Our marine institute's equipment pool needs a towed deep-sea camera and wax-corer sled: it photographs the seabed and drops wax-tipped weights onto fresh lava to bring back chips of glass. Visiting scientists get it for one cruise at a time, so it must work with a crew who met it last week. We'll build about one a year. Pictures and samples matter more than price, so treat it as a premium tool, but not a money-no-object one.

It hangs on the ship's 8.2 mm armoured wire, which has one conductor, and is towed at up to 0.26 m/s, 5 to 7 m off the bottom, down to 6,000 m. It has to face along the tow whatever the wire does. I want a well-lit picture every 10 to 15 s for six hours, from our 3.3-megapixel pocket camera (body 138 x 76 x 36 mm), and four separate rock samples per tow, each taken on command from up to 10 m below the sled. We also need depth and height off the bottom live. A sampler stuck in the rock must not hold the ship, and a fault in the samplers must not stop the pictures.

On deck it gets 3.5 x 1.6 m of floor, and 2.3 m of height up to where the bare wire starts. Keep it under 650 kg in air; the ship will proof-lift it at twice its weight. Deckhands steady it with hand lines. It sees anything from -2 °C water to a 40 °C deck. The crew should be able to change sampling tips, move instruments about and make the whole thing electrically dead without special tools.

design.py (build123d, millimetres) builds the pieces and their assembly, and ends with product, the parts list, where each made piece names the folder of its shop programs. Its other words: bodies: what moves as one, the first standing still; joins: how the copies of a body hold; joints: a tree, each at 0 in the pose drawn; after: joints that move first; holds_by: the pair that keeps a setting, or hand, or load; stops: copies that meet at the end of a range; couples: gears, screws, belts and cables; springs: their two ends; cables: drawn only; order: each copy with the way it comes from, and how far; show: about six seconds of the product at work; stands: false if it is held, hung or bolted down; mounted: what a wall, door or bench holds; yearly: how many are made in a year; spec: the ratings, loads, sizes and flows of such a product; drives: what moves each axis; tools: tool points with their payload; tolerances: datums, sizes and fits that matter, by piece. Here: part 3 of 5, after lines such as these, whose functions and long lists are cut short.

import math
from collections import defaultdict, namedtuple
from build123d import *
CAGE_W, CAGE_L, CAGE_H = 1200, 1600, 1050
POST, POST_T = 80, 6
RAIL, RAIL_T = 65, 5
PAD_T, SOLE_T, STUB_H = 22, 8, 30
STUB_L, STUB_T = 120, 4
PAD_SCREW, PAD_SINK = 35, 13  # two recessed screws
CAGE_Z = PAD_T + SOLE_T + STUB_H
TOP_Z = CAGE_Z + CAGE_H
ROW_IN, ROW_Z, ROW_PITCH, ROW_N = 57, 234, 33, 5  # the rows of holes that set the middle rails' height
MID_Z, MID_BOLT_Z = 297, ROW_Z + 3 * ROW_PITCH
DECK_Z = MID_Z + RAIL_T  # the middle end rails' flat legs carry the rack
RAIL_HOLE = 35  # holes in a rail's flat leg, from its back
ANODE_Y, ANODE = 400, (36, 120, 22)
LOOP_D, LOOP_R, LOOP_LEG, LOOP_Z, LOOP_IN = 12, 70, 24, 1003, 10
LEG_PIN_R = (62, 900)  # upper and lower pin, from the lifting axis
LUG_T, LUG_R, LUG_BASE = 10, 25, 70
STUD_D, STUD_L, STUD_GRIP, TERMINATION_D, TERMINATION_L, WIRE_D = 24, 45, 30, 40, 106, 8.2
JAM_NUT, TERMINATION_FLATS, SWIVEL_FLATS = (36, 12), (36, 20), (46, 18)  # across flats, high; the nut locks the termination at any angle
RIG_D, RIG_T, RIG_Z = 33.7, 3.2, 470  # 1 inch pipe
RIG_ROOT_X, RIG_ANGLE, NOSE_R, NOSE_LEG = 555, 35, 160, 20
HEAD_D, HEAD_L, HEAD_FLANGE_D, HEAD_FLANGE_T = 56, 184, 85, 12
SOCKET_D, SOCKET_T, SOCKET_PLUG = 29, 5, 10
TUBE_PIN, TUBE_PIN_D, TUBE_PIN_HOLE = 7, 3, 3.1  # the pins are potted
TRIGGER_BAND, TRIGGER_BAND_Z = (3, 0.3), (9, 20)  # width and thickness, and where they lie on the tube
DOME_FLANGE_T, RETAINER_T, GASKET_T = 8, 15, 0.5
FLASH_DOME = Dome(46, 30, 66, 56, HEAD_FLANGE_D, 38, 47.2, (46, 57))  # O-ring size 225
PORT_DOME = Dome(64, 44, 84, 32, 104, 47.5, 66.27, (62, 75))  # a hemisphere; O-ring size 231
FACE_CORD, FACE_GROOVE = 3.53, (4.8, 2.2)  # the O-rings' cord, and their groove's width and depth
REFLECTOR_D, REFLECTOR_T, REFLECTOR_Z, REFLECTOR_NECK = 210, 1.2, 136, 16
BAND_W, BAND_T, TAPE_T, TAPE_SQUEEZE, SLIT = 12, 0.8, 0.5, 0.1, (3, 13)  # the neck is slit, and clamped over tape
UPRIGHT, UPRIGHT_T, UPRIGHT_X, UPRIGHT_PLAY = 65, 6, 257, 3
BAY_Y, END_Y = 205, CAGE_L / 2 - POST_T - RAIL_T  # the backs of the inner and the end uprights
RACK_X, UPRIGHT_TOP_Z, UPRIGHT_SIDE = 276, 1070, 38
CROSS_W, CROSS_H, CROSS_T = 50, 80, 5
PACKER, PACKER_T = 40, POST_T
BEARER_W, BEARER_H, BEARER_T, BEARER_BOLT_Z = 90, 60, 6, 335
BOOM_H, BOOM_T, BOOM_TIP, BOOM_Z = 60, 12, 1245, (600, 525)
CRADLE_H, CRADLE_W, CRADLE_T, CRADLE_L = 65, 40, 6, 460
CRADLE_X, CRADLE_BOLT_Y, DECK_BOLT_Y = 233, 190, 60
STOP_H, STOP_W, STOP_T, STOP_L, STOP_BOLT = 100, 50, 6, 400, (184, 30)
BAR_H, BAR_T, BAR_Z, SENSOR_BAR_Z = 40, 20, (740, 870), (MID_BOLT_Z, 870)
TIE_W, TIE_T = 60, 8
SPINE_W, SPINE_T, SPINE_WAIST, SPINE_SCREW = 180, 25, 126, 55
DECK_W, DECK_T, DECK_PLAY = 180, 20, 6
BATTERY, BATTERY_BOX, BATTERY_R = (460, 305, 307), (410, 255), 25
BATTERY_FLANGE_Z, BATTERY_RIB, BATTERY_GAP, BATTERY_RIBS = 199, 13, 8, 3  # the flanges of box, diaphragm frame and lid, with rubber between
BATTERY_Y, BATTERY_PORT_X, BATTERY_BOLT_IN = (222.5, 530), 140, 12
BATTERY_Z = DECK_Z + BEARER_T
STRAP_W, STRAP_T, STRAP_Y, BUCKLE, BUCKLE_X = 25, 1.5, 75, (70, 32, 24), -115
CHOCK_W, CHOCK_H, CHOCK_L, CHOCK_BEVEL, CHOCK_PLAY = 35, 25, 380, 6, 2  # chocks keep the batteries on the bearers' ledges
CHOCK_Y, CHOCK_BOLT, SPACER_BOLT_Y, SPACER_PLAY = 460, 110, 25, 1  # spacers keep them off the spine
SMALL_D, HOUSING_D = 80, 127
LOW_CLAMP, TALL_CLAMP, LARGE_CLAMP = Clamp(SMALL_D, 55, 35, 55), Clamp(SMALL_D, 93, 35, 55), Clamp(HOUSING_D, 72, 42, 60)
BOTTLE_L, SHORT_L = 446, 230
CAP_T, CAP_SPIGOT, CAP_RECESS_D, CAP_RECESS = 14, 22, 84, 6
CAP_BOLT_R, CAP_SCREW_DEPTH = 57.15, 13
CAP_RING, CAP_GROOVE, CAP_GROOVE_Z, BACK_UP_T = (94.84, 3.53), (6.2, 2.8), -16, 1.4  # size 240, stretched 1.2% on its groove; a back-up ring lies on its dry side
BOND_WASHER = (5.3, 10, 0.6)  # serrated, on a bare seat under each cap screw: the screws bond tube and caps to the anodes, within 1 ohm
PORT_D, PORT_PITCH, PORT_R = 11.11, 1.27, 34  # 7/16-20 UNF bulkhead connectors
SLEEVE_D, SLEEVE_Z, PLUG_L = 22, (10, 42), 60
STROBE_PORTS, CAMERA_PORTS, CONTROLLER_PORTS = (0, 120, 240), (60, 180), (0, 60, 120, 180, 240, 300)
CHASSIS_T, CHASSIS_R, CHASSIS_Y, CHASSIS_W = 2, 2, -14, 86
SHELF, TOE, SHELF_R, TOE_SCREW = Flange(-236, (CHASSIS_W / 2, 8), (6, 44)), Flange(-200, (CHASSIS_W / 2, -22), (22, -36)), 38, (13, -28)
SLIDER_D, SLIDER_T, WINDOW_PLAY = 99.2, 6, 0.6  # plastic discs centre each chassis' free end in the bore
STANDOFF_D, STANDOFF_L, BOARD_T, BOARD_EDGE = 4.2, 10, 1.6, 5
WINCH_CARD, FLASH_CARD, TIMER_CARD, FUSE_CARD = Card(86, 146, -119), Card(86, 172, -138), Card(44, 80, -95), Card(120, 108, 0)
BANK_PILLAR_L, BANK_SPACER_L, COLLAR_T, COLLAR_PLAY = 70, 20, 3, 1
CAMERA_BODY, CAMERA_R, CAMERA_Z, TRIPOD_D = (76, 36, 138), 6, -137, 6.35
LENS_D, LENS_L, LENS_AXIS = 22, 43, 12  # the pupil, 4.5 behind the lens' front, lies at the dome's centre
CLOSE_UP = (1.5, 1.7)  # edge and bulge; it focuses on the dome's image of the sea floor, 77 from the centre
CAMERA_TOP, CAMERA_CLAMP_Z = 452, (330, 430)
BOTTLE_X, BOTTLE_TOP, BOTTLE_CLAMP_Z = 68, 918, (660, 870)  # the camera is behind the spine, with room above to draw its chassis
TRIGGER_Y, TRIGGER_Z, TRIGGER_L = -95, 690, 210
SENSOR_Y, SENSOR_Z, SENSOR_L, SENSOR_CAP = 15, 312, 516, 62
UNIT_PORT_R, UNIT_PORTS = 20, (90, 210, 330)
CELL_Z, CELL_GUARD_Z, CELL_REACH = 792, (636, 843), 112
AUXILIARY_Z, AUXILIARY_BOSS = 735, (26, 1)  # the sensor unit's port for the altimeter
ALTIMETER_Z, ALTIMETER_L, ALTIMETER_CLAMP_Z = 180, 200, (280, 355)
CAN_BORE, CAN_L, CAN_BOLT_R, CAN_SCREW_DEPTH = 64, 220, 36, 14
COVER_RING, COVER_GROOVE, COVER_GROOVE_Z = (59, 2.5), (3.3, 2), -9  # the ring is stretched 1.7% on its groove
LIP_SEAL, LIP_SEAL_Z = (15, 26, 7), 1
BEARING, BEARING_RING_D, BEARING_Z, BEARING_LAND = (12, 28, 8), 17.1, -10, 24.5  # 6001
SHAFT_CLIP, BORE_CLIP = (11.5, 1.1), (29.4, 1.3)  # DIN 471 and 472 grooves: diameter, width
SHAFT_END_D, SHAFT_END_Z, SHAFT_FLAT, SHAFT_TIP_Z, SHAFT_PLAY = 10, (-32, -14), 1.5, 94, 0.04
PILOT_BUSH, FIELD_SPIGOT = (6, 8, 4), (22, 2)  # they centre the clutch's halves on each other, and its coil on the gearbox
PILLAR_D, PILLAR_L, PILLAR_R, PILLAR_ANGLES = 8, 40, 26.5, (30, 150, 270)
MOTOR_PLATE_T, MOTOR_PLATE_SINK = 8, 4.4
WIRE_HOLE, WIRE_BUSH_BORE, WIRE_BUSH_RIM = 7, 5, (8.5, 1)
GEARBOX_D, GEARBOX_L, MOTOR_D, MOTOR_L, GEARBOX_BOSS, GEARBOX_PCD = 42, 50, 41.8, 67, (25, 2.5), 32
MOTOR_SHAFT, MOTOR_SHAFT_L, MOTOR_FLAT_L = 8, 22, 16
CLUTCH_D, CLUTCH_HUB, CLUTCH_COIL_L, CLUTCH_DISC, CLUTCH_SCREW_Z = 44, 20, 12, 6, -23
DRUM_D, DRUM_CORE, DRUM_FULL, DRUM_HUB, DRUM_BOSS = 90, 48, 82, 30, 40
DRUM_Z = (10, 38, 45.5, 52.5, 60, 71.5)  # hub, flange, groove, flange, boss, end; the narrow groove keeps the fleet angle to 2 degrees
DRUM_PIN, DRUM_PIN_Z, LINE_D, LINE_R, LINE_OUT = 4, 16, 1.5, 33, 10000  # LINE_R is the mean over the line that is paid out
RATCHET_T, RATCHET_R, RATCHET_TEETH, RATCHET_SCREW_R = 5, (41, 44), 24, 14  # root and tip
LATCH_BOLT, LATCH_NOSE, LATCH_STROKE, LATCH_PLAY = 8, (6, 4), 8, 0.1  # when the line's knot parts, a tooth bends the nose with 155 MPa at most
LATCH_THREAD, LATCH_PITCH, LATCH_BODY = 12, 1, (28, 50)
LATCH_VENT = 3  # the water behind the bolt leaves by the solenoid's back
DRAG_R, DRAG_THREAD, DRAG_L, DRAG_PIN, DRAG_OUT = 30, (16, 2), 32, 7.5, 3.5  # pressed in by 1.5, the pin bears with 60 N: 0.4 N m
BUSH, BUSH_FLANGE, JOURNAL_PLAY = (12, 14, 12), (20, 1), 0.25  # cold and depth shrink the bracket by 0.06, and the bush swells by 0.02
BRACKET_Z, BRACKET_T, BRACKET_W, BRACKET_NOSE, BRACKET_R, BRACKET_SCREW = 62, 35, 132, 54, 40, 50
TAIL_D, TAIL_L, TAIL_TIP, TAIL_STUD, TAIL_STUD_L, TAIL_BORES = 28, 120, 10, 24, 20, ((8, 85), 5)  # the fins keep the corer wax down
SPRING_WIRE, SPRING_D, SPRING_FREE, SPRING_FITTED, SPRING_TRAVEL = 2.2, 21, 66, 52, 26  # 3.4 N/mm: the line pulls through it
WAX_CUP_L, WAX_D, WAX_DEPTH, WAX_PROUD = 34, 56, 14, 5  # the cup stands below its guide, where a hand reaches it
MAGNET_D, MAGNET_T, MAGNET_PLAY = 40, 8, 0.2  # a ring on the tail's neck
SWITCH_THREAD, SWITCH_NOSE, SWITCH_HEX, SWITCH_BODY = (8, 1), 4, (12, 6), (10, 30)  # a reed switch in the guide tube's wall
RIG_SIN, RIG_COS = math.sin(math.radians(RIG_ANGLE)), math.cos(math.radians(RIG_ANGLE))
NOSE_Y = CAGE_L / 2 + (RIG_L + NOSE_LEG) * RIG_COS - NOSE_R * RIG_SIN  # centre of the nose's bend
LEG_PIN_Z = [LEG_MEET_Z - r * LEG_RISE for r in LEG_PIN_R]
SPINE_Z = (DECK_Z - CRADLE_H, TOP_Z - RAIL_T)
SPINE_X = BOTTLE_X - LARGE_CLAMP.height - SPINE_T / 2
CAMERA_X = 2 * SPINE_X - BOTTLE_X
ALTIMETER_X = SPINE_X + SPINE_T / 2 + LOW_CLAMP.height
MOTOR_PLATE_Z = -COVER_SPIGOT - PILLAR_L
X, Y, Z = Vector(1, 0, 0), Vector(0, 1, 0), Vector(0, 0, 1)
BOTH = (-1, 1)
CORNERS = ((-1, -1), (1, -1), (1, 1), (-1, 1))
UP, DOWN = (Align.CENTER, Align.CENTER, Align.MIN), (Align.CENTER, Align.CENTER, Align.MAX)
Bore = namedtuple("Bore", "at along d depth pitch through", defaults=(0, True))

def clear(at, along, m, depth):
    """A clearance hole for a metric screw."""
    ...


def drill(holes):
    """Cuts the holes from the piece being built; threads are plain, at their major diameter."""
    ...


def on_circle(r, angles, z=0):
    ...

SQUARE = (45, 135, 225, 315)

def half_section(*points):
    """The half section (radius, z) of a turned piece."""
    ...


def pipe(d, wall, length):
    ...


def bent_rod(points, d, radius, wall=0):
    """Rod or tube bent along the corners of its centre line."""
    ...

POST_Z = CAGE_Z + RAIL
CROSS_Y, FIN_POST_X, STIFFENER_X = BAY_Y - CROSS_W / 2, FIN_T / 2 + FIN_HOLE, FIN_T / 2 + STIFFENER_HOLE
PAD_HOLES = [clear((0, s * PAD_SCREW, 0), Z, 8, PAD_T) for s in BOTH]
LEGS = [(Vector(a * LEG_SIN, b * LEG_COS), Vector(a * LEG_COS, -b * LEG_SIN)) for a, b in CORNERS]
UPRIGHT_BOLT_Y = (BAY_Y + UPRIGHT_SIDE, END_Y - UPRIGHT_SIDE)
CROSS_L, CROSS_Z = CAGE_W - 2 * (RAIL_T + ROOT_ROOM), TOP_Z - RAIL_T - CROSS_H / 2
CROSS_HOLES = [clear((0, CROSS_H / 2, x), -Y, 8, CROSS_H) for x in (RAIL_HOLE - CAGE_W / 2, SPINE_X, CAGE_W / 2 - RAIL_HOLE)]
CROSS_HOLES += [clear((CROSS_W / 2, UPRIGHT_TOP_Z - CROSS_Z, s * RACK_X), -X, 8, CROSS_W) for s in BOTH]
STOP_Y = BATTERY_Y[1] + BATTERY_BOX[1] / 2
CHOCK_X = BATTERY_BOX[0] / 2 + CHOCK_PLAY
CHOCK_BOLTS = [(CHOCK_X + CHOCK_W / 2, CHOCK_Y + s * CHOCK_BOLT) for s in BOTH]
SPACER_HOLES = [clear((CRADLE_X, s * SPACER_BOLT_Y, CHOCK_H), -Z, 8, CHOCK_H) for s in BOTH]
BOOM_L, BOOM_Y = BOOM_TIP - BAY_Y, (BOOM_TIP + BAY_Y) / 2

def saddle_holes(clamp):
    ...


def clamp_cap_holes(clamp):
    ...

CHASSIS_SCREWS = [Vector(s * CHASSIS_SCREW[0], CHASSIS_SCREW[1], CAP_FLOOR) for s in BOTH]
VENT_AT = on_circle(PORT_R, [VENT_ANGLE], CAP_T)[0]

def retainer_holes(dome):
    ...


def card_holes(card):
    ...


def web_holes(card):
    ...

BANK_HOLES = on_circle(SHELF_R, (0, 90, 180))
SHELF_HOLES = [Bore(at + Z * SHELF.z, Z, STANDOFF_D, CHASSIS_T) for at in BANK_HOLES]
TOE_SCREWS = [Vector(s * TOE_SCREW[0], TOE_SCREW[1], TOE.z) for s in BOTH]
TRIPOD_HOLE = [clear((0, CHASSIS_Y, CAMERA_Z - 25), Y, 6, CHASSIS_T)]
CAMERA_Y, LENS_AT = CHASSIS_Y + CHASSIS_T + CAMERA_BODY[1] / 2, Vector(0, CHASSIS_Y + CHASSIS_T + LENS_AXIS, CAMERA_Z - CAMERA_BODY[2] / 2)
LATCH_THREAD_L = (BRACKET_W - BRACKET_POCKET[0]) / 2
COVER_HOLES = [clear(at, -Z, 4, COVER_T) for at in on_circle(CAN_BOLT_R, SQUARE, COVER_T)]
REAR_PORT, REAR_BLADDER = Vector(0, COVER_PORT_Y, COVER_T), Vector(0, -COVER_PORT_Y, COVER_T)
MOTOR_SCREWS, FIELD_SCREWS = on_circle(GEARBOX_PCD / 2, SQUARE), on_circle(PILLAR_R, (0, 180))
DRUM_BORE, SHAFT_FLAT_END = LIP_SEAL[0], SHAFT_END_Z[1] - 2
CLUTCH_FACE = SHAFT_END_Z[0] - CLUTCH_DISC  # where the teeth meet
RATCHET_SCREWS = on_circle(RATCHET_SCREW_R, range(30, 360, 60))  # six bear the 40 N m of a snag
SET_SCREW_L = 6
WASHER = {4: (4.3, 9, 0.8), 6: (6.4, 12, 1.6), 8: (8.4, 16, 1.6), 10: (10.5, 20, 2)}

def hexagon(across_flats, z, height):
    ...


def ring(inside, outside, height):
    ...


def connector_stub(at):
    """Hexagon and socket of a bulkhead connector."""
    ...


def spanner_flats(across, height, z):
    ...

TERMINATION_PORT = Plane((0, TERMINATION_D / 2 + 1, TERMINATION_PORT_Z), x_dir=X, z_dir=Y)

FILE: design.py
def make_wire_termination():
    r = TERMINATION_D / 2
    with BuildPart() as socket:
        revolve(half_section((0, STUD_GRIP + 4), (STUD_D / 2, STUD_GRIP + 4), (STUD_D / 2, 0), (r, 0), (r, 2 * STUD_GRIP), (WIRE_D, TERMINATION_L), (0, TERMINATION_L)), Axis.Z)
        spanner_flats(*TERMINATION_FLATS, STUD_GRIP / 2)
        with Locations(TERMINATION_PORT):
            Cylinder(SLEEVE_D / 2 + 0.5, r / 4, align=DOWN)
            add(connector_stub((0, 0, 0)))
    return socket.part


# ======== Bought: batteries and their straps
DIAPHRAGM_Z, RIB_PITCH = BATTERY_FLANGE_Z + BATTERY_RIB, BATTERY_RIB + BATTERY_GAP
LID_Z = DIAPHRAGM_Z + (BATTERY_RIBS - 1) * RIB_PITCH
LID_BOLTS = [Vector(a * (BATTERY[0] / 2 - 3 * BATTERY_BOLT_IN) / 2, s * (BATTERY[1] / 2 - BATTERY_BOLT_IN)) for a in range(-2, 3) for s in BOTH]
LID_BOLTS += [Vector(s * (BATTERY[0] / 2 - BATTERY_BOLT_IN), 0) for s in BOTH]
LID_BOLT = (6, 13, 6)  # shank, head and nut, their height
BATTERY_PORT = Vector(BATTERY_PORT_X, 0, BATTERY[2])


def make_battery():
    with BuildPart() as battery:
        with BuildSketch():
            RectangleRounded(*BATTERY_BOX, BATTERY_R)
        extrude(amount=BATTERY[2])
        fillet(battery.edges().group_by(Axis.Z)[-1], 8)
        with BuildSketch(*[Plane.XY.offset(BATTERY_FLANGE_Z + k * RIB_PITCH) for k in range(BATTERY_RIBS)]):
            RectangleRounded(*BATTERY[:2], BATTERY_R)
            with Locations(*LID_BOLTS):
                Circle(LID_BOLT[0] / 2, mode=Mode.SUBTRACT)
        extrude(amount=BATTERY_RIB)
        add(connector_stub(BATTERY_PORT))
        with Locations((0, 0, BATTERY[2])):
            Cylinder(14, 16, align=UP)  # relief valve
    return battery.part


def make_battery_rim():
    with BuildPart() as rim:
        with BuildSketch(Plane.XY.offset(DIAPHRAGM_Z)):
            RectangleRounded(BATTERY[0] - 4, BATTERY[1] - 4, BATTERY_R)
            RectangleRounded(*BATTERY_BOX, BATTERY_R, mode=Mode.SUBTRACT)
            with Locations(*LID_BOLTS):
                Circle(LID_BOLT[0] / 2, mode=Mode.SUBTRACT)
        extrude(amount=BATTERY_GAP)
    return rim.part


def make_lid_bolt():
    shank, head, height = LID_BOLT
    with BuildPart() as bolt:
        with Locations((0, 0, BATTERY_FLANGE_Z)):
            Cylinder(shank / 2, LID_Z - BATTERY_FLANGE_Z, align=UP)
        add([hexagon(head, LID_Z, height), hexagon(head, BATTERY_FLANGE_Z, -height)])
    return bolt.part


def make_strap():
    """It goes over the lid and under both bearers."""
    half = [(UPRIGHT_X, -BEARER_T), (UPRIGHT_X, BEARER_H - BEARER_T), (BATTERY[0] / 2, LID_Z), (BATTERY_BOX[0] / 2 - 2, BATTERY[2])]
    with BuildPart() as strap:
        with BuildSketch(Plane.XZ) as loop:
            inside = Polygon(*half, *[(-x, z) for x, z in reversed(half)], align=None)
            offset(amount=STRAP_T)
            add(inside, mode=Mode.SUBTRACT)
        extrude(amount=STRAP_W / 2, both=True)
    return strap.part


def make_buckle():
    length, width, height = BUCKLE
    with BuildPart() as buckle:
        with BuildSketch(Plane.XZ):
            Polygon((-length / 2, 0), (length / 2, 0), (length / 2, height / 3), (-length / 6, height), (-length / 2, height), align=None)
            fillet(vertices().filter_by(lambda v: v.Y > 1), 5)
        extrude(amount=width / 2, both=True)
    return buckle.part


# ======== Bought: instruments. Their connectors point up from z = 0, the top of the can, or out from its side.
def instrument_can(length, ports):
    with BuildPart() as can:
        Cylinder(SMALL_D / 2, length, align=DOWN)
        chamfer(can.edges().filter_by(GeomType.CIRCLE), 2)
        for at in ports:
            add(connector_stub(at))
    return can.part


UNIT_PLACES = on_circle(UNIT_PORT_R, UNIT_PORTS)
GUARD_POINTS = [(0, -reach, z - SENSOR_Z - SENSOR_L) for reach, z in ((SMALL_D / 3, CELL_GUARD_Z[0]), (CELL_REACH, CELL_GUARD_Z[0]), (CELL_REACH, CELL_GUARD_Z[1]), (SMALL_D / 3, CELL_GUARD_Z[1]))]
CELL_AT, CELL = Vector(0, -SMALL_D / 2 - 15, CELL_Z - SENSOR_Z - SENSOR_L), (24, 36, 60)
AUXILIARY_PORT = Plane((0, -SMALL_D / 2 - AUXILIARY_BOSS[1], AUXILIARY_Z - SENSOR_Z - SENSOR_L), x_dir=Z, z_dir=-Y)


def make_trigger_unit():
    return instrument_can(TRIGGER_L, UNIT_PLACES)


def make_altimeter():
    return instrument_can(ALTIMETER_L, [Vector()])


def make_sensor_housing():
    with BuildPart() as housing:
        add(instrument_can(SENSOR_L, []))
        with Locations(AUXILIARY_PORT):
            Cylinder(AUXILIARY_BOSS[0] / 2, SMALL_D / 4, align=DOWN)
            add(connector_stub((0, 0, 0)))
    return housing.part


def make_sensor_cap():
    return instrument_can(SENSOR_CAP, UNIT_PLACES)


def make_cell_guard():
    with BuildPart() as guard:
        add(bent_rod(GUARD_POINTS, 12, 18))
        Cylinder(SMALL_D / 2, SENSOR_L, mode=Mode.SUBTRACT)
    return guard.part


def make_conductivity_cell():
    with BuildPart() as cell:
        with Locations(CELL_AT):
            Box(*CELL)
        fillet(cell.edges().filter_by(Axis.Y), 6)
        Cylinder(SMALL_D / 2, SENSOR_L, mode=Mode.SUBTRACT)
    return cell.part


def make_camera():
    with BuildPart() as camera:
        with Locations((0, CAMERA_Y, CAMERA_Z)):
            Box(*CAMERA_BODY)
        fillet(camera.edges().filter_by(Axis.Z), CAMERA_R)
        with Locations(LENS_AT):
            Cylinder(LENS_D / 2, LENS_L, align=DOWN)
        drill([Bore(TRIPOD_HOLE[0].at + Y * CHASSIS_T, Y, TRIPOD_D, 8)])
    return camera.part


def bulged_disc(d, thickness, bulge):
    """A disc that hangs under z = 0, with a spherical underside."""
    with BuildPart() as disc:
        with BuildSketch(Plane.XZ):
            with BuildLine():
                Polyline((0, -thickness - bulge), (0, 0), (d / 2, 0), (d / 2, -thickness))
                TangentArc((0, -thickness - bulge), (d / 2, -thickness), tangent=(1, 0))
            make_face()
        revolve(axis=Axis.Z)
    return disc.part


def make_close_up_lens():
    return bulged_disc(LENS_D, *CLOSE_UP)


def make_tripod_screw():
    with BuildPart() as screw:
        Cylinder(TRIPOD_D / 2, 8, align=DOWN)
        Cylinder(6, 3, align=UP)
    return screw.part


def glass_dome(dome):
    centre = dome.length - dome.outside / 2
    with BuildPart() as glass:
        with BuildSketch(Plane.XZ):
            Rectangle(dome.flange, 2 * DOME_FLANGE_T)
            for d, mode in ((dome.outside, Mode.ADD), (dome.inside, Mode.SUBTRACT)):
                if centre:
                    SlotCenterToCenter(2 * centre, d, rotation=90, mode=mode)
                else:
                    Circle(d / 2, mode=mode)
            Rectangle(dome.flange, 2 * dome.length, align=Align.MIN, mode=Mode.INTERSECT)
        revolve(axis=Axis.Z)
    return glass.part


def make_flash_dome():
    return glass_dome(FLASH_DOME)


def make_camera_dome():
    return glass_dome(PORT_DOME)


TUBE_LEG, TUBE_D, TUBE_PIN_L, COIL = 24, 8, 20, (9, 18)

def make_flash_tube():
    with BuildPart() as tube:
        with BuildLine(Plane.XZ) as path:
            Line((-TUBE_PIN, 0), (-TUBE_PIN, TUBE_LEG))
            CenterArc((0, TUBE_LEG), TUBE_PIN, 180, -180)
            Line((TUBE_PIN, TUBE_LEG), (TUBE_PIN, 0))
        with BuildSketch(Plane((-TUBE_PIN, 0, 0))):
            Circle(TUBE_D / 2)
        sweep(path=path.line)
        with Locations(*[(s * TUBE_PIN, 0, 0) for s in BOTH]):
            Cylinder(TUBE_PIN_D / 2, TUBE_PIN_L, align=DOWN)
    return tube.part


def make_trigger_band():
    """It lies on both legs of the tube, and its eye is soldered to the coil's pin."""
    width, wall = TRIGGER_BAND
    with BuildPart() as band:
        with BuildSketch():
            SlotCenterToCenter(2 * TUBE_PIN, TUBE_D + 2 * wall)
            with Locations((0, TUBE_PIN)):
                Circle(TUBE_PIN - TUBE_D / 2 - wall / 3)
                Circle(TUBE_PIN_HOLE / 2, mode=Mode.SUBTRACT)
            SlotCenterToCenter(2 * TUBE_PIN, TUBE_D, mode=Mode.SUBTRACT)
        extrude(amount=width)
    return band.part


def make_trigger_coil():
    with BuildPart() as coil:
        Cylinder(COIL[0] / 2, COIL[1], align=DOWN)
        Cylinder(TUBE_PIN_D / 2, SOCKET_T + SOCKET_PLUG + TUBE_LEG, align=UP)  # the high-voltage pin rises beside the tube
    return coil.part


def make_tape():
    return ring(HEAD_D, HEAD_D + 2 * (TAPE_T + TAPE_SQUEEZE), SLIT[1])  # as wound, before the neck squeezes it


def make_hose_clamp():
    r = HEAD_D / 2 + TAPE_T + REFLECTOR_T
    with BuildPart() as clamp:
        Cylinder(r + BAND_T, BAND_W)
        with Locations(Location((r + 5, 0, 0), (90, 0, 0))):
            Cylinder(5, 20)  # worm
        Cylinder(r, BAND_W, mode=Mode.SUBTRACT)
    return clamp.part


# ======== Bought: the winch drive
MOTOR_END = -GEARBOX_L - MOTOR_L
MOTOR_TAGS = [Vector(s * 14, 0, MOTOR_END - 6) for s in BOTH]
FIELD_TOP, EAR_T = MOTOR_PLATE_Z + CLUTCH_COIL_L, 2
LATCH_BOLT_L, LATCH_TIP = 48, RATCHET_R[0] + LATCH_PLAY - BRACKET_W / 2  # its tip, from the solenoid's shoulder
SHAFT_CLIP_RING = (1.8, 3.3, 3.3, 1.7)  # back, lugs, gap, eyes


def make_gearbox():
    with BuildPart() as gearbox:
        Cylinder(GEARBOX_D / 2, GEARBOX_L, align=DOWN)
        Cylinder(GEARBOX_BOSS[0] / 2, GEARBOX_BOSS[1], align=UP)
        drill([Bore(at, -Z, 4, 8) for at in MOTOR_SCREWS] + [Bore(Z * GEARBOX_BOSS[1], -Z, MOTOR_SHAFT + 0.2, GEARBOX_BOSS[1] + 8)])
    return gearbox.part


def make_motor():
    with BuildPart() as motor:
        with Locations((0, 0, MOTOR_END)):
            Cylinder(MOTOR_D / 2, MOTOR_L, align=UP)
            fillet(motor.edges().group_by(Axis.Z)[0], 1.2)
            Cylinder(6.7, 2, align=DOWN)  # rear bearing
        with Locations(*MOTOR_TAGS):
            Box(0.5, 3.8, 6, align=UP)
    return motor.part


def make_motor_shaft():
    with BuildPart() as shaft:
        with Locations((0, 0, -8)):
            Cylinder(MOTOR_SHAFT / 2, MOTOR_SHAFT_L + 8, align=UP)
        with Locations((MOTOR_SHAFT - 1, 0, MOTOR_SHAFT_L)):
            Box(MOTOR_SHAFT, MOTOR_SHAFT, MOTOR_FLAT_L, align=DOWN, mode=Mode.SUBTRACT)
    return shaft.part


def make_clutch_field():
    with BuildPart() as field:
        with BuildSketch(Plane.XY.offset(MOTOR_PLATE_Z)):
            SlotCenterToCenter(2 * PILLAR_R, 8)
        extrude(amount=EAR_T)
        with Locations((0, 0, MOTOR_PLATE_Z)):
            Cylinder(CLUTCH_D / 2, CLUTCH_COIL_L, align=UP)
            Cylinder((FIELD_SPIGOT[0] - SHAFT_PLAY) / 2, FIELD_SPIGOT[1], align=DOWN)
        drill([Bore(Z * MOTOR_PLATE_Z, Z, CLUTCH_HUB + 0.5, CLUTCH_COIL_L), Bore(Z * MOTOR_PLATE_Z, -Z, 2 * MOTOR_SHAFT, FIELD_SPIGOT[1])])
        drill([clear(at + Z * MOTOR_PLATE_Z, Z, 3, EAR_T) for at in FIELD_SCREWS])
    return field.part


def make_clutch_rotor():
    low, disc = MOTOR_PLATE_Z + 1, FIELD_TOP + 0.3
    with BuildPart() as rotor:
        revolve(half_section((0, low), (CLUTCH_HUB / 2, low), (CLUTCH_HUB / 2, disc), (CLUTCH_D / 2, disc), (CLUTCH_D / 2, CLUTCH_FACE), (0, CLUTCH_FACE)), Axis.Z)
        with BuildSketch(Plane.XY.offset(low)):
            Circle(MOTOR_SHAFT / 2)
            split(bisect_by=Plane.YZ.offset(MOTOR_SHAFT / 2 - 1), keep=Keep.BOTTOM)  # the bore has the shaft's flat
        extrude(amount=CLUTCH_FACE - low, mode=Mode.SUBTRACT)
        drill([Bore(Z * CLUTCH_FACE, -Z, *PILOT_BUSH[1:])])
    return rotor.part


def make_pilot_bush():
    return ring(*PILOT_BUSH)


def make_clutch_armature():
    top, disc = SHAFT_FLAT_END - 0.5, SHAFT_END_Z[0]
    with BuildPart() as armature:
        revolve(half_section((0, CLUTCH_FACE), (CLUTCH_D / 2, CLUTCH_FACE), (CLUTCH_D / 2, disc), (CLUTCH_HUB / 2, disc), (CLUTCH_HUB / 2, top), (0, top)), Axis.Z)
        with BuildSketch(Plane.XY.offset(CLUTCH_FACE)):
            Circle(SHAFT_END_D / 2 + 0.02)
            split(bisect_by=Plane((0, SHAFT_END_D / 2 - SHAFT_FLAT + 0.03, 0), z_dir=-Y))  # the bore has the shaft's flat
        extrude(amount=top - CLUTCH_FACE, mode=Mode.SUBTRACT)
        drill([Bore(Vector(0, CLUTCH_HUB / 2, CLUTCH_SCREW_Z), -Y, 4, CLUTCH_HUB / 2)])
    return armature.part


def make_latch_body():
    """Its shoulder lies on z = 0 and its threaded nose points down."""
    with BuildPart() as body:
        Cylinder(LATCH_BODY[0] / 2, LATCH_BODY[1], align=UP)
        chamfer(body.edges().group_by(Axis.Z)[-1], 3)
        Cylinder(LATCH_THREAD / 2, LATCH_THREAD_L, align=DOWN)
        drill([Bore(Z * LATCH_TIP, Z, LATCH_BOLT + LATCH_PLAY, LATCH_BOLT_L + LATCH_STROKE), Bore(Vector(), Z, LATCH_VENT, LATCH_BODY[1])])
    return body.part


def make_latch_bolt():
    r, nose = LATCH_BOLT / 2, LATCH_NOSE[0] / 2
    with BuildPart() as bolt:
        revolve(half_section((0, 0), (nose - 0.5, 0), (nose, 0.5), (nose, LATCH_NOSE[1]), (r, LATCH_NOSE[1] + r - nose), (r, LATCH_BOLT_L), (0, LATCH_BOLT_L)), Axis.Z)
    return bolt.part


def make_drag_plunger():
    """Its nose lies on z = 0, and its pin points down."""
    with BuildPart() as body:
        Cylinder(DRAG_THREAD[0] / 2, DRAG_L, align=UP)
        chamfer(body.edges().filter_by(GeomType.CIRCLE), 1.2)
        drill([Bore(Vector(), Z, DRAG_PIN + 0.1, DRAG_L / 2)])
        add(hexagon(5, DRAG_L, -5), mode=Mode.SUBTRACT)
    return body.part


def make_drag_pin():
    with BuildPart() as pin:
        Cylinder(DRAG_PIN / 2, DRAG_L / 2, align=UP)
        fillet(pin.edges().group_by(Axis.Z)[0], 2)
    return pin.part


def make_inner_ring():
    return ring(BEARING[0], BEARING_RING_D, BEARING[2])


def make_outer_ring():
    return ring(BEARING_RING_D + 0.1, BEARING[1], BEARING[2])


def make_lip_seal():
    """The wet side lies on z = 0; the open side faces the oil."""
    r, outside, w = LIP_SEAL[0] / 2, LIP_SEAL[1] / 2, LIP_SEAL[2]
    with BuildPart() as seal:
        revolve(half_section((r + 1.5, 0), (outside - 0.4, 0), (outside, 0.7), (outside, w), (outside - 1.4, w), (outside - 1.4, 2), (r + 2.4, 2), (r + 2.4, w - 0.4), (r + 1.6, w - 0.4), (r, 5), (r + 1.4, 2)), Axis.Z)
    return seal.part


def make_shaft_circlip():
    inner, (back, lug_reach, gap, eye) = SHAFT_CLIP[0] / 2, SHAFT_CLIP_RING
    with BuildPart() as clip:
        with BuildSketch():
            with Locations((0, 0.2 * back)):
                Circle(inner + 0.8 * back)  # the ring thins toward its lugs
            with Locations(*[(s * gap, -inner / 2) for s in BOTH]):
                Rectangle(gap, inner + lug_reach, align=(Align.CENTER, Align.MAX))
            Circle(inner + lug_reach, mode=Mode.INTERSECT)
            Circle(inner, mode=Mode.SUBTRACT)
            Rectangle(gap, 2 * inner, align=(Align.CENTER, Align.MAX), mode=Mode.SUBTRACT)
            with Locations(*[(s * gap, -math.sqrt((inner + lug_reach - eye) ** 2 - gap**2)) for s in BOTH]):
                Circle(eye / 2, mode=Mode.SUBTRACT)  # for the pliers
        extrude(amount=SHAFT_CLIP[1] - 0.1)
    return clip.part


def make_bore_circlip():
    with BuildPart() as clip:
        with BuildSketch():
            Circle(BORE_CLIP[0] / 2)
            Circle(BORE_CLIP[0] / 2 - 2.9, mode=Mode.SUBTRACT)
            Rectangle(5.4, BORE_CLIP[0], align=(Align.CENTER, Align.MAX), mode=Mode.SUBTRACT)
        extrude(amount=BORE_CLIP[1] - 0.1)
    return clip.part


def make_bush():
    with BuildPart() as bush:
        revolve(half_section((BUSH[0] / 2, BUSH_FLANGE[1]), (BUSH_FLANGE[0] / 2, BUSH_FLANGE[1]), (BUSH_FLANGE[0] / 2, 0), (BUSH[1] / 2, 0), (BUSH[1] / 2, BUSH_FLANGE[1] - BUSH[2]), (BUSH[0] / 2, BUSH_FLANGE[1] - BUSH[2])), Axis.Z)
    return bush.part


def make_wire_bush():
    bore, rim, lip = WIRE_BUSH_BORE / 2, WIRE_BUSH_RIM[0] / 2, WIRE_BUSH_RIM[1]
    with BuildPart() as bush:
        revolve(half_section((bore, lip), (rim, lip), (rim, 0), (WIRE_HOLE / 2 - 0.05, 0), (WIRE_HOLE / 2 - 0.05, -MOTOR_PLATE_T), (bore, -MOTOR_PLATE_T)), Axis.Z)
    return bush.part


def make_spring_pin():
    with BuildPart() as pin:
        Cylinder(DRUM_PIN / 2, DRUM_HUB, align=DOWN)
        Cylinder(DRUM_PIN / 2 - 0.8, DRUM_HUB, align=DOWN, mode=Mode.SUBTRACT)
        Box(0.5, DRUM_PIN, DRUM_HUB, align=(Align.CENTER, Align.MAX, Align.MAX), mode=Mode.SUBTRACT)
    return pin.part


def make_wound_line():
    return ring(DRUM_CORE, DRUM_FULL, DRUM_Z[3] - DRUM_Z[2])


def make_corer_spring():
    return pipe(SPRING_D, SPRING_WIRE, SPRING_FITTED)  # as fitted


def make_corer_magnet():
    return ring(TAIL_STUD + MAGNET_PLAY, MAGNET_D, MAGNET_T)


def make_seat_switch():
    """Its shoulder lies on z = 0 and its threaded nose points down."""
    with BuildPart() as switch:
        Cylinder(SWITCH_THREAD[0] / 2, SWITCH_NOSE, align=DOWN)
        add(hexagon(SWITCH_HEX[0], 0, SWITCH_HEX[1]))
        Cylinder(SWITCH_BODY[0] / 2, SWITCH_BODY[1], align=UP)
    return switch.part


def make_wax():
    return bulged_disc(WAX_D, WAX_DEPTH, WAX_PROUD)


# ======== Where every copy goes, and in which order
PLACES, BODIES, GROUPS, JOINS = defaultdict(list), defaultdict(list), defaultdict(int), []
HERE, FLIP, HALVES = Location(), Rot(180, 0, 0), (Rot(0, 0, 0), Rot(0, 0, 180))


def frame(at, z=Z, x=None):
    """The place whose own z and x axes point that way."""
    return Location(Plane(Vector(at), x_dir=x, z_dir=z))


def numbers(vector):
    return [round(v, 3) + 0 for v in vector]


def join(how, copy, *others):
    JOINS.extend([copy, other, how] for other in others)


class Bench:
    """The steps that build one thing, told in that thing's own coordinates."""

    def __init__(self, place=HERE, body="sled", steps=None):
        self.place, self.body, self.steps = place, body, [] if steps is None else steps

    def at(self, place):
        """The same bench, seen from another origin."""
        return Bench(self.place * place, self.body, self.steps)

    def aside(self, place=HERE, body=None):
        """A new bench for a group."""
        return Bench(self.place * place, body or self.body)

    def point(self, at):
        return (self.place * Pos(Vector(at))).position

    def way(self, along):
        return self.point(along) - self.place.position

    def copy(self, piece, place=HERE, body=None):
        PLACES[piece].append(self.place * place)
        name = f"{piece}-{len(PLACES[piece])}"
        BODIES[body or self.body].append(name)
        return name

    def step(self, copies, *moves, **words):
        """The moves lead from the copies' place outward."""
        if len(moves) == 1:
            words.update({"from": numbers(self.way(moves[0]).normalized()), "travel": round(moves[0].length, 1)})
        elif moves:
            words["path"] = [numbers(self.way(move)) for move in moves]
        self.steps.append({"put": copies, **words})

    def put(self, piece, place=HERE, *moves, body=None, **words):
        name = self.copy(piece, place, body)
        self.step([name], *moves, **words)
        return name

    def put_all(self, piece, places, *moves, body=None):
        names = [self.copy(piece, place, body) for place in places]
        self.step(names, *moves)
        return names

    def mount(self, title, group, *moves):
        GROUPS[title] += 1
        title = f"{title} {GROUPS[title]}"
        self.steps.append({"group": title, "steps": group.steps})
        self.step([f"@{title}"], *moves)

    def fasten(self, screw, m, length, seats, out, washer=False, grip=None, nut_washer=False, head_way=(), nut_way=()):
        """Screws on these seats with their heads toward "out"; with a grip, each has a lock nut behind it. A way leads on into the open."""
        seats, lift = [Vector(seat) for seat in seats], WASHER[m][2] if washer else 0
        if washer:
            self.put_all(f"Washer M{m}", [frame(seat, out) for seat in seats], out * (length + 2), *head_way)
        self.put_all(f"{screw} M{m}x{length}", [frame(seat + out * lift, out) for seat in seats], out * (length + 2), *head_way)
        if nut_washer:
            self.put_all(f"Washer M{m}", [frame(seat - out * grip, -out) for seat in seats], -out * (length - grip + 1), *nut_way)
            grip += WASHER[m][2]
        if grip:
            self.put_all(f"Lock nut M{m}", [frame(seat - out * grip, -out) for seat in seats], -out * (length - grip + 1), *nut_way)

    def saddles(self, clamp, places, plate, way=()):
        """Saddles, screwed on from behind a plate of that thickness."""
        for place in places:
            seat = self.at(place)
            seat.put(SADDLES[clamp], HERE, X * 100)
            seat.fasten("Bolt", 8, plate + 20, [hole.at - X * plate for hole in saddle_holes(clamp)[2:]], -X, washer=True, head_way=way)

    def close_clamps(self, clamp, places, held):
        for place in places:
            seat = self.at(place)
            over = seat.put("Large clamp cap" if clamp == LARGE_CLAMP else "Small clamp cap", HERE, X * 80)
            seat.fasten("Cap screw", 8, clamp.screw, [hole.at for hole in clamp_cap_holes(clamp)], X)
            join("clamp", held, over)

    def connectors(self, places, piece="Bulkhead connector"):
        """Bulkhead connectors in these ports; gives their places in the product."""
        self.put_all(piece, [Pos(at) for at in places], Z * 25)
        return [self.place * Pos(at) for at in places]

    def board(self, piece, place, holes):
        card = self.at(place)
        card.put(piece, HERE, Z * 40)
        card.fasten("Pan screw", 3, 6, [at + Z * BOARD_T for at in holes], Z)
        return card


SADDLES = {LOW_CLAMP: "Low saddle", TALL_CLAMP: "Tall saddle", LARGE_CLAMP: "Large saddle"}
SIDE_X, END_FACE_Y = CAGE_W / 2, CAGE_L / 2
SENSOR_SEATS = [Location((-RACK_X - BAR_T / 2 - LOW_CLAMP.height, SENSOR_Y, z), 180) for z in SENSOR_BAR_Z]


def weld_frame(bench):
    """Cage, feet, lugs, loops and outriggers: one TIG weldment. Each post is butt welded between a corner of the bottom frame and one of the top frame."""
    spots = [Location((a * SIDE_X, b * END_FACE_Y), 90 * turn) for turn, (a, b) in enumerate(CORNERS)]
    sides = [(Vector((a + c) * SIDE_X / 2, (b + d) * END_FACE_Y / 2), Vector(-a - c, -b - d) / 2, "side" if a == c else "end") for (a, b), (c, d) in zip(CORNERS, CORNERS[1:] + CORNERS[:1])]
    lows, highs, posts, tops = [bench.put("Corner piece", spots[0] * Pos(0, 0, CAGE_Z))], [], {}, []
    for k, (middle, inward, kind) in enumerate(sides):
        bottom = bench.put(f"Bottom {kind} rail", frame(middle + Z * CAGE_Z, inward.cross(Z), inward), -inward * 100)
        if k < 3:
            lows.append(bench.put("Corner piece", spots[k + 1] * Pos(0, 0, CAGE_Z), inward.cross(Z) * 100))
        join("weld", bottom, lows[k], lows[(k + 1) % 4])
    for corner, spot, low in zip(CORNERS, spots, lows):
        posts[corner] = bench.put("Post", spot * Pos(0, 0, POST_Z), Z * 50)
        highs.append(bench.put("Corner piece", spot * Pos(0, 0, TOP_Z - RAIL), Z * 50))
        join("weld", posts[corner], low, highs[-1])
    for k, (middle, inward, kind) in enumerate(sides):
        tops.append(bench.put(f"Top {kind} rail", frame(middle + Z * TOP_Z, Z.cross(inward), inward), -inward * 100))
        join("weld", tops[k], highs[k], highs[(k + 1) % 4])
    for k, ((a, b), (along, aside)) in enumerate(zip(CORNERS, LEGS)):
        foot, gusset = Vector(a * (SIDE_X - POST / 2), b * (END_FACE_Y - STUB_L / 2)), bench.put("Gusset", spots[k] * Pos(0, 0, TOP_Z), Z * 20)
        lug_at = along * LEG_PIN_R[1] + aside * LUG_T / 2 + Z * LEG_PIN_Z[1]
        join("weld", gusset, highs[k], tops[k - 1], tops[k], bench.put("Corner lug", frame(lug_at, aside, Z.cross(aside)), Z * 20))
        stub = bench.put("Foot stub", Pos(foot + Z * (CAGE_Z - STUB_H)), Vector(a, 0) * 100)
        join("weld", stub, lows[k], bench.put("Sole", Pos(foot + Z * PAD_T), Vector(a, 0) * 100))
        join("weld", bench.put("Tag line loop", frame((a * SIDE_X, b * (END_FACE_Y - LOOP_IN), LOOP_Z), Y, X * a), X * a * 20), posts[a, b], highs[k])
    for half, end in zip(HALVES, (-1, 1)):
        rig = bench.at(half)
        legs = [rig.put("Outrigger leg", frame((s * RIG_ROOT_X, -END_FACE_Y, RIG_Z), (-s * RIG_SIN, -RIG_COS, 0), (-s * RIG_COS, RIG_SIN, 0)), Y * -50) for s in BOTH]
        join("weld", rig.put("Outrigger nose", Pos(0, -NOSE_Y, RIG_Z), Y * -50), *legs)
        for s, leg in zip(BOTH, legs):
            join("weld", leg, posts[-s * end, end])


def bolt_frame(bench):
    """Pads, anodes and middle rails."""
    for a, b in CORNERS:
        foot = bench.at(Pos(a * (SIDE_X - POST / 2), b * (END_FACE_Y - STUB_L / 2)))
        foot.put("Foot pad", HERE, X * a * 100)
        foot.fasten("Cap screw", 8, 20, [hole.at + Z * PAD_SINK for hole in PAD_HOLES], -Z, washer=True)
    anodes = [Vector(RAIL_HOLE - SIDE_X, s * ANODE_Y, CAGE_Z + RAIL_T) for s in BOTH]
    for half in HALVES:
        bench.at(half).put_all("Anode", [Pos(at) for at in anodes], X * 100)
        bench.at(half).fasten("Bolt", 8, 40, [at + Z * ANODE[2] for at in anodes], Z, grip=ANODE[2] + RAIL_T, head_way=[X * 100])
    for half in HALVES:
        bench.at(half).put("Middle end rail", frame((0, POST_T - END_FACE_Y, MID_Z), X, Y), Y * 90, X * 1300)
    for half in HALVES:
        bench.at(half).put("Middle side rail", frame((POST_T - SIDE_X, 0, DECK_Z), -Y, X), Z * 66, X * 90, Y * 1700)
    for a, b in CORNERS:
        for seat, out in (((a * (SIDE_X - ROW_IN), b * END_FACE_Y, MID_BOLT_Z), Y * b), ((a * SIDE_X, b * (END_FACE_Y - ROW_IN), MID_BOLT_Z), X * a)):
            bench.fasten("Bolt", 10, 25, [seat], out, grip=POST_T + RAIL_T, nut_way=[Vector(a, b) * -120])


def build_rack(bench):
    for s in BOTH:
        member = bench.aside(frame((0, s * CROSS_Y, CROSS_Z), X, Y))
        member.put("Crossmember")
        for hole in CROSS_HOLES:
            member.put("Long crush tube" if hole.depth == CROSS_H else "Short crush tube", frame(hole.at, hole.along), hole.along * -hole.depth)
        bench.mount("crossmember", member, Z * -70, X * 1300)
    bench.fasten("Bolt", 8, 100, [(a * (SIDE_X - RAIL_HOLE), b * CROSS_Y, TOP_Z) for a, b in CORNERS], Z, grip=RAIL_T + CROSS_H, nut_washer=True)
    for half in HALVES:
        side = bench.at(half)
        for b in BOTH:
            hand, turn = ("Left", 0) if b > 0 else ("Right", -90)
            side.put(f"{hand} upright", Location((UPRIGHT_X, b * BAY_Y, DECK_Z), turn), Y * b * 100, Z * 900)
            side.fasten("Bolt", 8, 70, [(RACK_X, b * (BAY_Y - CROSS_W), UPRIGHT_TOP_Z)], Y * -b, True, CROSS_W + UPRIGHT_T, True)
            side.put("Packer", frame((RACK_X, -b * END_Y, UPRIGHT_TOP_Z), Y * -b, X), Y * b * 100)
            side.put(f"{hand} upright", Location((UPRIGHT_X, -b * END_Y, DECK_Z), turn), Y * b * 150, Z * 900)
            side.fasten("Bolt", 8, 30, [(RACK_X, -b * END_FACE_Y, UPRIGHT_TOP_Z)], Y * -b, grip=RAIL_T + PACKER_T + UPRIGHT_T, nut_washer=True, nut_way=[Y * b * 80])
            side.fasten("Bolt", 8, 25, [(RACK_X, -b * (END_Y + RAIL_T), MID_BOLT_Z)], Y * -b, grip=RAIL_T + UPRIGHT_T, nut_washer=True, nut_way=[Y * b * 80])
    for piece, x, levels in (("Sensor bar", -RACK_X, SENSOR_BAR_Z), ("Rack bar", RACK_X, BAR_Z)):
        bench.put_all(piece, [frame((x, 0, z), Y, X) for z in levels], X * math.copysign(100, x))
        for b in BOTH:
            bench.fasten("Cap screw", 8, 30, [(x, b * (BAY_Y + UPRIGHT_T), z) for z in levels], Y * b, washer=True)
    bench.saddles(LOW_CLAMP, SENSOR_SEATS, BAR_T)
    for half in HALVES:
        side = bench.at(half)
        side.put("Battery bearer", frame((UPRIGHT_X, 0, DECK_Z), Y, -X), X * -30, Z * 80, Y * 1700)
        side.fasten("Bolt", 8, 25, [(UPRIGHT_X - BEARER_T, s * y, BEARER_BOLT_Z) for s in BOTH for y in UPRIGHT_BOLT_Y], -X, grip=BEARER_T + UPRIGHT_T, nut_washer=True, head_way=[Z * 60], nut_way=[Z * 60, X * 60])
        side.put("Cradle bar", frame((UPRIGHT_X, 0, DECK_Z - CRADLE_H / 2), -Y, Z), Z * -30, X * 500)
        side.fasten("Bolt", 8, 25, [(CRADLE_X, s * CRADLE_BOLT_Y, BATTERY_Z) for s in BOTH], Z, grip=BEARER_T + CRADLE_T, nut_washer=True, head_way=[Z * 70])
        side.put("Battery spacer", Pos(0, 0, BATTERY_Z), Z * 100)
        side.fasten("Bolt", 8, 55, [hole.at + Z * BATTERY_Z for hole in SPACER_HOLES], Z, True, CHOCK_H + BEARER_T + CRADLE_T, True)
        side.put_all("Battery chock", [frame((CHOCK_X, s * CHOCK_Y, BATTERY_Z), -Y, X) for s in BOTH], Z * 100)
        side.fasten("Bolt", 8, 45, [(x, s * y, BATTERY_Z + CHOCK_H) for s in BOTH for x, y in CHOCK_BOLTS], Z, True, CHOCK_H + BEARER_T)
    for half in HALVES:
        end = bench.at(half)
        end.put("Battery stop", frame((0, STOP_Y, BATTERY_Z), X, Y), Z * 100)
        end.fasten("Bolt", 8, 25, [(s * STOP_BOLT[0], STOP_Y + STOP_BOLT[1], BATTERY_Z + STOP_T) for s in BOTH], Z, True, STOP_T + BEARER_T)


def fit_booms(bench):
    for half, z in zip(HALVES, reversed(BOOM_Z)):
        side = bench.at(half)
        side.put("Instrument boom", frame((UPRIGHT_X - BOOM_T / 2, -BOOM_Y, z), -Y, X), Y * -1100)
        for y, s in zip(UPRIGHT_BOLT_Y, BOTH):
            side.fasten("Bolt", 8, 35, [(UPRIGHT_X - BOOM_T, -y, z)], -X, True, BOOM_T + UPRIGHT_T, True, nut_way=[Z * 60, Y * s * 100])


def capped(bench, piece):
    bench.put(piece)
    bench.put("Back-up ring", Pos(0, 0, CAP_GROOVE_Z), Z * -20)
    bench.put("Cap O-ring", Pos(0, 0, CAP_GROOVE_Z + (BACK_UP_T + CAP_GROOVE[0]) / 2), Z * -20)
    if piece != "Port cap":
        bench.put("Housing anode", Pos(0, 0, CAP_T), Z * 12)


def fit_dome(bench, dome, seal, gasket, glass, cushion, retainer):
    bench.put(seal, Pos(0, 0, FACE_CORD / 2 - FACE_GROOVE[1]), Z * 60)
    bench.put(gasket, HERE, Z * 60)
    bench.put(glass, Pos(0, 0, GASKET_T), Z * 60)
    bench.put(cushion, Pos(0, 0, GASKET_T + DOME_FLANGE_T), Z * 60)
    bench.put(retainer, HERE, Z * 70)
    bench.fasten("Cap screw", 4, 25, [hole.at for hole in retainer_holes(dome)], Z, washer=True)


def web_board(bench, piece, card, side):
    """A board on the chassis' web, on its +y side or its -y side."""
    far_face = CHASSIS_Y + (0 if side > 0 else CHASSIS_T)
    return bench.board(piece, frame((0, far_face + side * STANDOFF_L, card.z), Y * side, -X * side), card_holes(card))


def stack_banks(bench):
    """A capacitor board for each head, one under the other on pillars; a collar round each board's cans slides in the tube."""
    banks = [bench.at(frame((0, 0, SHELF.z + CHASSIS_T - STANDOFF_L - k * BANK_PITCH), -Z, -X)) for k in range(2)]
    for bank in banks:
        bank.put("Capacitor board", HERE, Z * 40)
        bank.put_all("Bank pillar", [Pos(at + Z * BOARD_T) for at in BANK_HOLES], Z * 90)
        collar = bank.at(Pos(0, 0, BOARD_T + BANK_PILLAR_L))
        collar.put("Capacitor collar", HERE, Z * 20)
        if bank is banks[0]:
            collar.put_all("Bank spacer", [Pos(at + Z * COLLAR_T) for at in BANK_HOLES], Z * 20)
        else:
            collar.fasten("Pan screw", 3, 6, [at + Z * COLLAR_T for at in BANK_HOLES], Z)
    return banks


BANK_PITCH = BOARD_T + BANK_PILLAR_L + COLLAR_T + BANK_SPACER_L


def build_housing(bench, kind, length, ports, card, side):
    """Cap and chassis go in as one; gives the ports and the boards."""
    head, sheet, far = bench.aside(), bench.aside(), bench.aside(Pos(0, 0, -length) * FLIP)
    HOUSINGS[kind], (first, *others) = bench.place, on_circle(PORT_R, ports, CAP_T)
    capped(head, f"{kind} cap")
    places = head.connectors([first]) + head.connectors(others, "Head connector" if kind == "Strobe" else "Bulkhead connector")
    web = sheet.put(f"{kind} chassis")
    join("press", web, *sheet.put_all("Clinch standoff", [frame(hole.at + Y * (0 if side > 0 else CHASSIS_T), Y * side) for hole in web_holes(card)], Y * -side * 12))
    if kind == "Strobe":
        join("press", web, *sheet.put_all("Clinch standoff", [frame(hole.at + Z * CHASSIS_T, -Z) for hole in SHELF_HOLES], Z * 12))
    head.mount("chassis", sheet, Z * -20)
    head.fasten("Cap screw", 4, 8, [at - Z * CHASSIS_T for at in CHASSIS_SCREWS], -Z, head_way=[Z * -15, Y * 80])
    if kind == "Camera":
        join("glue", head.put("Still camera", HERE, Y * 40), head.put("Close-up lens", Pos(LENS_AT - Z * LENS_L), Z * -10))
        head.put("Tripod screw", frame(TRIPOD_HOLE[0].at, -Y), Y * -12)
    if kind != "Strobe":
        head.put("Chassis guide", Pos(0, 0, TOE.z - SLIDER_T), Z * -60)
        head.fasten("Cap screw", 4, 8, [at + Z * CHASSIS_T for at in TOE_SCREWS], Z, head_way=[Y * -60])
    boards = [web_board(head, {"Strobe": "Flash board", "Camera": "Timer board", "Controller": "Winch board"}[kind], card, side)]
    if kind == "Strobe":
        boards += stack_banks(head)
    capped(far, "Port cap" if kind == "Camera" else "Blank cap")
    if kind == "Camera":
        fit_dome(far.at(Pos(0, 0, CAP_T)), PORT_DOME, "Port O-ring", "Port gasket", "Camera dome", "Port cushion", "Port retainer")
    tube = bench.put("Strobe tube" if kind == "Strobe" else "Short tube")
    for title, cap, travel in (("far cap", far, 30), ("cap and chassis", head, length + 30)):
        end = Bench(cap.place, steps=bench.steps)
        end.mount(title, cap, Z * travel)
        end.put_all("Bonding washer", [Pos(at) for at in on_circle(CAP_BOLT_R, SQUARE, CAP_T)], Z * 27)
        end.fasten("Cap screw", 5, 25, on_circle(CAP_BOLT_R, SQUARE, CAP_T + BOND_WASHER[2]), Z)  # in zinc paste
    vented = bench if kind == "Camera" else Bench(far.place, steps=bench.steps)
    vented.put("Vent plug", Pos(VENT_AT), Z * 12)
    return tube, places, boards


PORTS, CARDS, HOUSINGS = {}, {}, {}  # where the leads end


def build_spine(bench):
    """Camera, strobe bottle and altimeter, clamped to one plate."""
    spine = bench.aside()
    spine.put("Spine", frame((SPINE_X - SPINE_T / 2, 0, 0), X, Z))
    under = [Pos(ALTIMETER_X, 0, z) for z in ALTIMETER_CLAMP_Z]
    seats = {"Camera": [Location((CAMERA_X, 0, z), 180) for z in CAMERA_CLAMP_Z], "Strobe": [Pos(BOTTLE_X, 0, z) for z in BOTTLE_CLAMP_Z]}
    spine.saddles(LOW_CLAMP, under, SPINE_T)
    spine.saddles(LARGE_CLAMP, seats["Camera"] + seats["Strobe"], SPINE_T)
    for kind, x, top, length, ports, card, side in (("Camera", CAMERA_X, CAMERA_TOP, SHORT_L, CAMERA_PORTS, TIMER_CARD, -1), ("Strobe", BOTTLE_X, BOTTLE_TOP, BOTTLE_L, STROBE_PORTS, FLASH_CARD, 1)):
        housing = spine.aside(Pos(x, 0, top))
        tube, PORTS[kind], CARDS[kind] = build_housing(housing, kind, length, ports, card, side)
        spine.mount(f"{kind.lower()} housing", housing, X * side * 150)
        spine.close_clamps(LARGE_CLAMP, seats[kind], tube)
    PORTS["Altimeter"] = [Location((ALTIMETER_X, 0, ALTIMETER_Z + ALTIMETER_L), 180)]
    spine.close_clamps(LOW_CLAMP, under, spine.put("Altimeter", PORTS["Altimeter"][0], X * 100))
    spine.put("Elbow plug", PORTS["Altimeter"][0], Z * 18, X * 120)
    bench.put("Camera deck", Pos(0, 0, SPINE_Z[0] - DECK_T), Z * -20, X * 900)
    bench.fasten("Bolt", 8, 40, [(a * CRADLE_X, b * DECK_BOLT_Y, SPINE_Z[0] - DECK_T) for a, b in CORNERS], -Z, True, DECK_T + CRADLE_T, True)
    bench.mount("spine", spine, Z * 1000)
    bench.fasten("Cap screw", 8, 40, [(SPINE_X, s * SPINE_SCREW, SPINE_Z[0] - DECK_T) for s in BOTH], -Z, washer=True)
    bench.put("Spine tie", frame((SPINE_X, 0, SPINE_Z[1] + TIE_T / 2), -Y, X), Z * 30)
    bench.fasten("Cap screw", 8, 30, [(SPINE_X, s * SPINE_SCREW, SPINE_Z[1] + TIE_T) for s in BOTH], Z, washer=True)
    bench.fasten("Bolt", 8, 110, [(SPINE_X, s * CROSS_Y, SPINE_Z[1] + TIE_T) for s in BOTH], Z, True, TIE_T + CROSS_H, True)

def load_batteries(bench):
    PORTS["Battery"] = {}
    for y, slide in zip(BATTERY_Y, (BATTERY_Y[1] - BATTERY_Y[0], 0)):
        for s in BOTH:
            box = bench.at(Pos(0, s * y, BATTERY_Z))
            unit = [box.copy("Battery"), box.copy("Battery diaphragm"), box.copy("Battery lid gasket", Pos(0, 0, RIB_PITCH)), *[box.copy("Battery lid bolt", Pos(at)) for at in LID_BOLTS]]
            box.step(unit, *([Y * s * slide] if slide else []), Z * 900)
            strap = box.put("Strap", Pos(0, s * STRAP_Y), in_place="tied")
            join("tie", strap, unit[0], "Battery bearer-1", "Battery bearer-2")
            box.put("Strap buckle", Pos(BUCKLE_X, s * STRAP_Y, BATTERY[2] + STRAP_T), Z * 30)
            PORTS["Battery"][s * y] = box.place * Pos(BATTERY_PORT)


def covered(bench, piece):
    name = bench.put(piece)
    bench.put("Can O-ring", Pos(0, 0, COVER_GROOVE_Z + COVER_GROOVE[0] / 2), Z * -20)
    return name


def build_drive(bench, n):
    """Head, shaft, clutch and gearmotor; then the can over them, and the drum."""
    turns = f"drum {n}"
    head = covered(bench, "Winch head")
    join("press", head, bench.put("Lip seal", Pos(0, 0, LIP_SEAL_Z + LIP_SEAL[2]) * FLIP, Z * 12))
    rings = [bench.copy("Bearing outer ring", Pos(0, 0, BEARING_Z)), bench.copy("Bearing inner ring", Pos(0, 0, BEARING_Z), turns)]
    bench.step(rings, Z * -20)
    join("press", head, rings[0])  # both bearing seats are transition fits, each between a shoulder and a circlip
    join("snap", bench.put("Bore circlip", Pos(0, 0, BEARING_Z - BORE_CLIP[1] + 0.1), Z * -10), head)  # both circlips go in with pliers
    shaft = bench.put("Drum shaft", HERE, Z * 45, body=turns)
    join("press", shaft, rings[1])
    join("snap", bench.put("Shaft circlip", Pos(0, 0, BEARING_Z - SHAFT_CLIP[1] + 0.1), Z * -25, body=turns), shaft)

    motor, plate, face = bench.aside(), Pos(0, 0, MOTOR_PLATE_Z), Pos(0, 0, MOTOR_PLATE_Z - MOTOR_PLATE_T)
    join("glue", motor.put("Motor plate", plate), motor.put("Wire bush", plate * Pos(0, PILLAR_R), Z * 10))
    unit = [motor.copy("Gearbox", face), motor.copy("Motor", face), motor.copy("Motor shaft", face, turns)]
    motor.step(unit, Z * -30)
    motor.fasten("Thread lock screw", 4, 10, [at + Z * (MOTOR_PLATE_Z - MOTOR_PLATE_SINK) for at in MOTOR_SCREWS], Z)
    clutch = [motor.copy("Clutch field"), motor.copy("Clutch rotor", body=turns), motor.copy("Clutch armature", body=turns)]
    motor.step([*clutch, motor.copy("Clutch pilot", Pos(0, 0, CLUTCH_FACE - PILOT_BUSH[2]), turns)], Z * 25)
    join("press", unit[2], clutch[1])  # a push fit, driven by the flat
    motor.fasten("Thread lock screw", 3, 8, [at + Z * (MOTOR_PLATE_Z + EAR_T) for at in FIELD_SCREWS], Z)
    bench.put_all("Motor pillar", [Pos(at) for at in on_circle(PILLAR_R, PILLAR_ANGLES, MOTOR_PLATE_Z)], Z * -10)
    bench.mount("gearmotor and clutch", motor, Z * -50)
    bench.fasten("Thread lock screw", 4, 55, on_circle(PILLAR_R, PILLAR_ANGLES, MOTOR_PLATE_Z - MOTOR_PLATE_T), -Z)
    bench.put("Set screw", frame((0, SHAFT_END_D / 2 - SHAFT_FLAT + SET_SCREW_L, CLUTCH_SCREW_Z), Y), Y * 8, body=turns)  # with thread lock

    can = bench.put("Motor can", HERE, Z * -200)
    bench.fasten("Cap screw", 4, 20, [hole.at for hole in COVER_HOLES], Z)
    back = bench.at(Pos(0, 0, -CAN_L) * Rot(0, 180, 0))
    cover = back.aside()
    covered(cover, "Rear cover")
    port = cover.connectors([REAR_PORT])[0]
    back.mount("rear cover", cover, Z * 25)
    back.fasten("Cap screw", 4, 20, [hole.at for hole in COVER_HOLES], Z)
    back.put("Can bladder", Pos(REAR_BLADDER), Z * 15)  # the can is first filled with oil through this hole, under vacuum

    drum = bench.put("Drum", HERE, Z * 90, body=turns)
    join("press", bench.put("Spring pin", frame((0, DRUM_HUB / 2, DRUM_PIN_Z), Y), Y * 32, body=turns), shaft)
    bench.put("Ratchet wheel", Pos(0, 0, DRUM_Z[5]), Z * 30, body=turns)
    Bench(bench.place, turns, bench.steps).fasten("Cap screw", 4, 16, [at + Z * (DRUM_Z[5] + RATCHET_T) for at in RATCHET_SCREWS], Z)
    join("linked", bench.put("Wound line", Pos(0, 0, DRUM_Z[2]), body=turns, in_place="wound"), drum)
    return can, port


WINCHES = []  # the benches at the four drums' axes
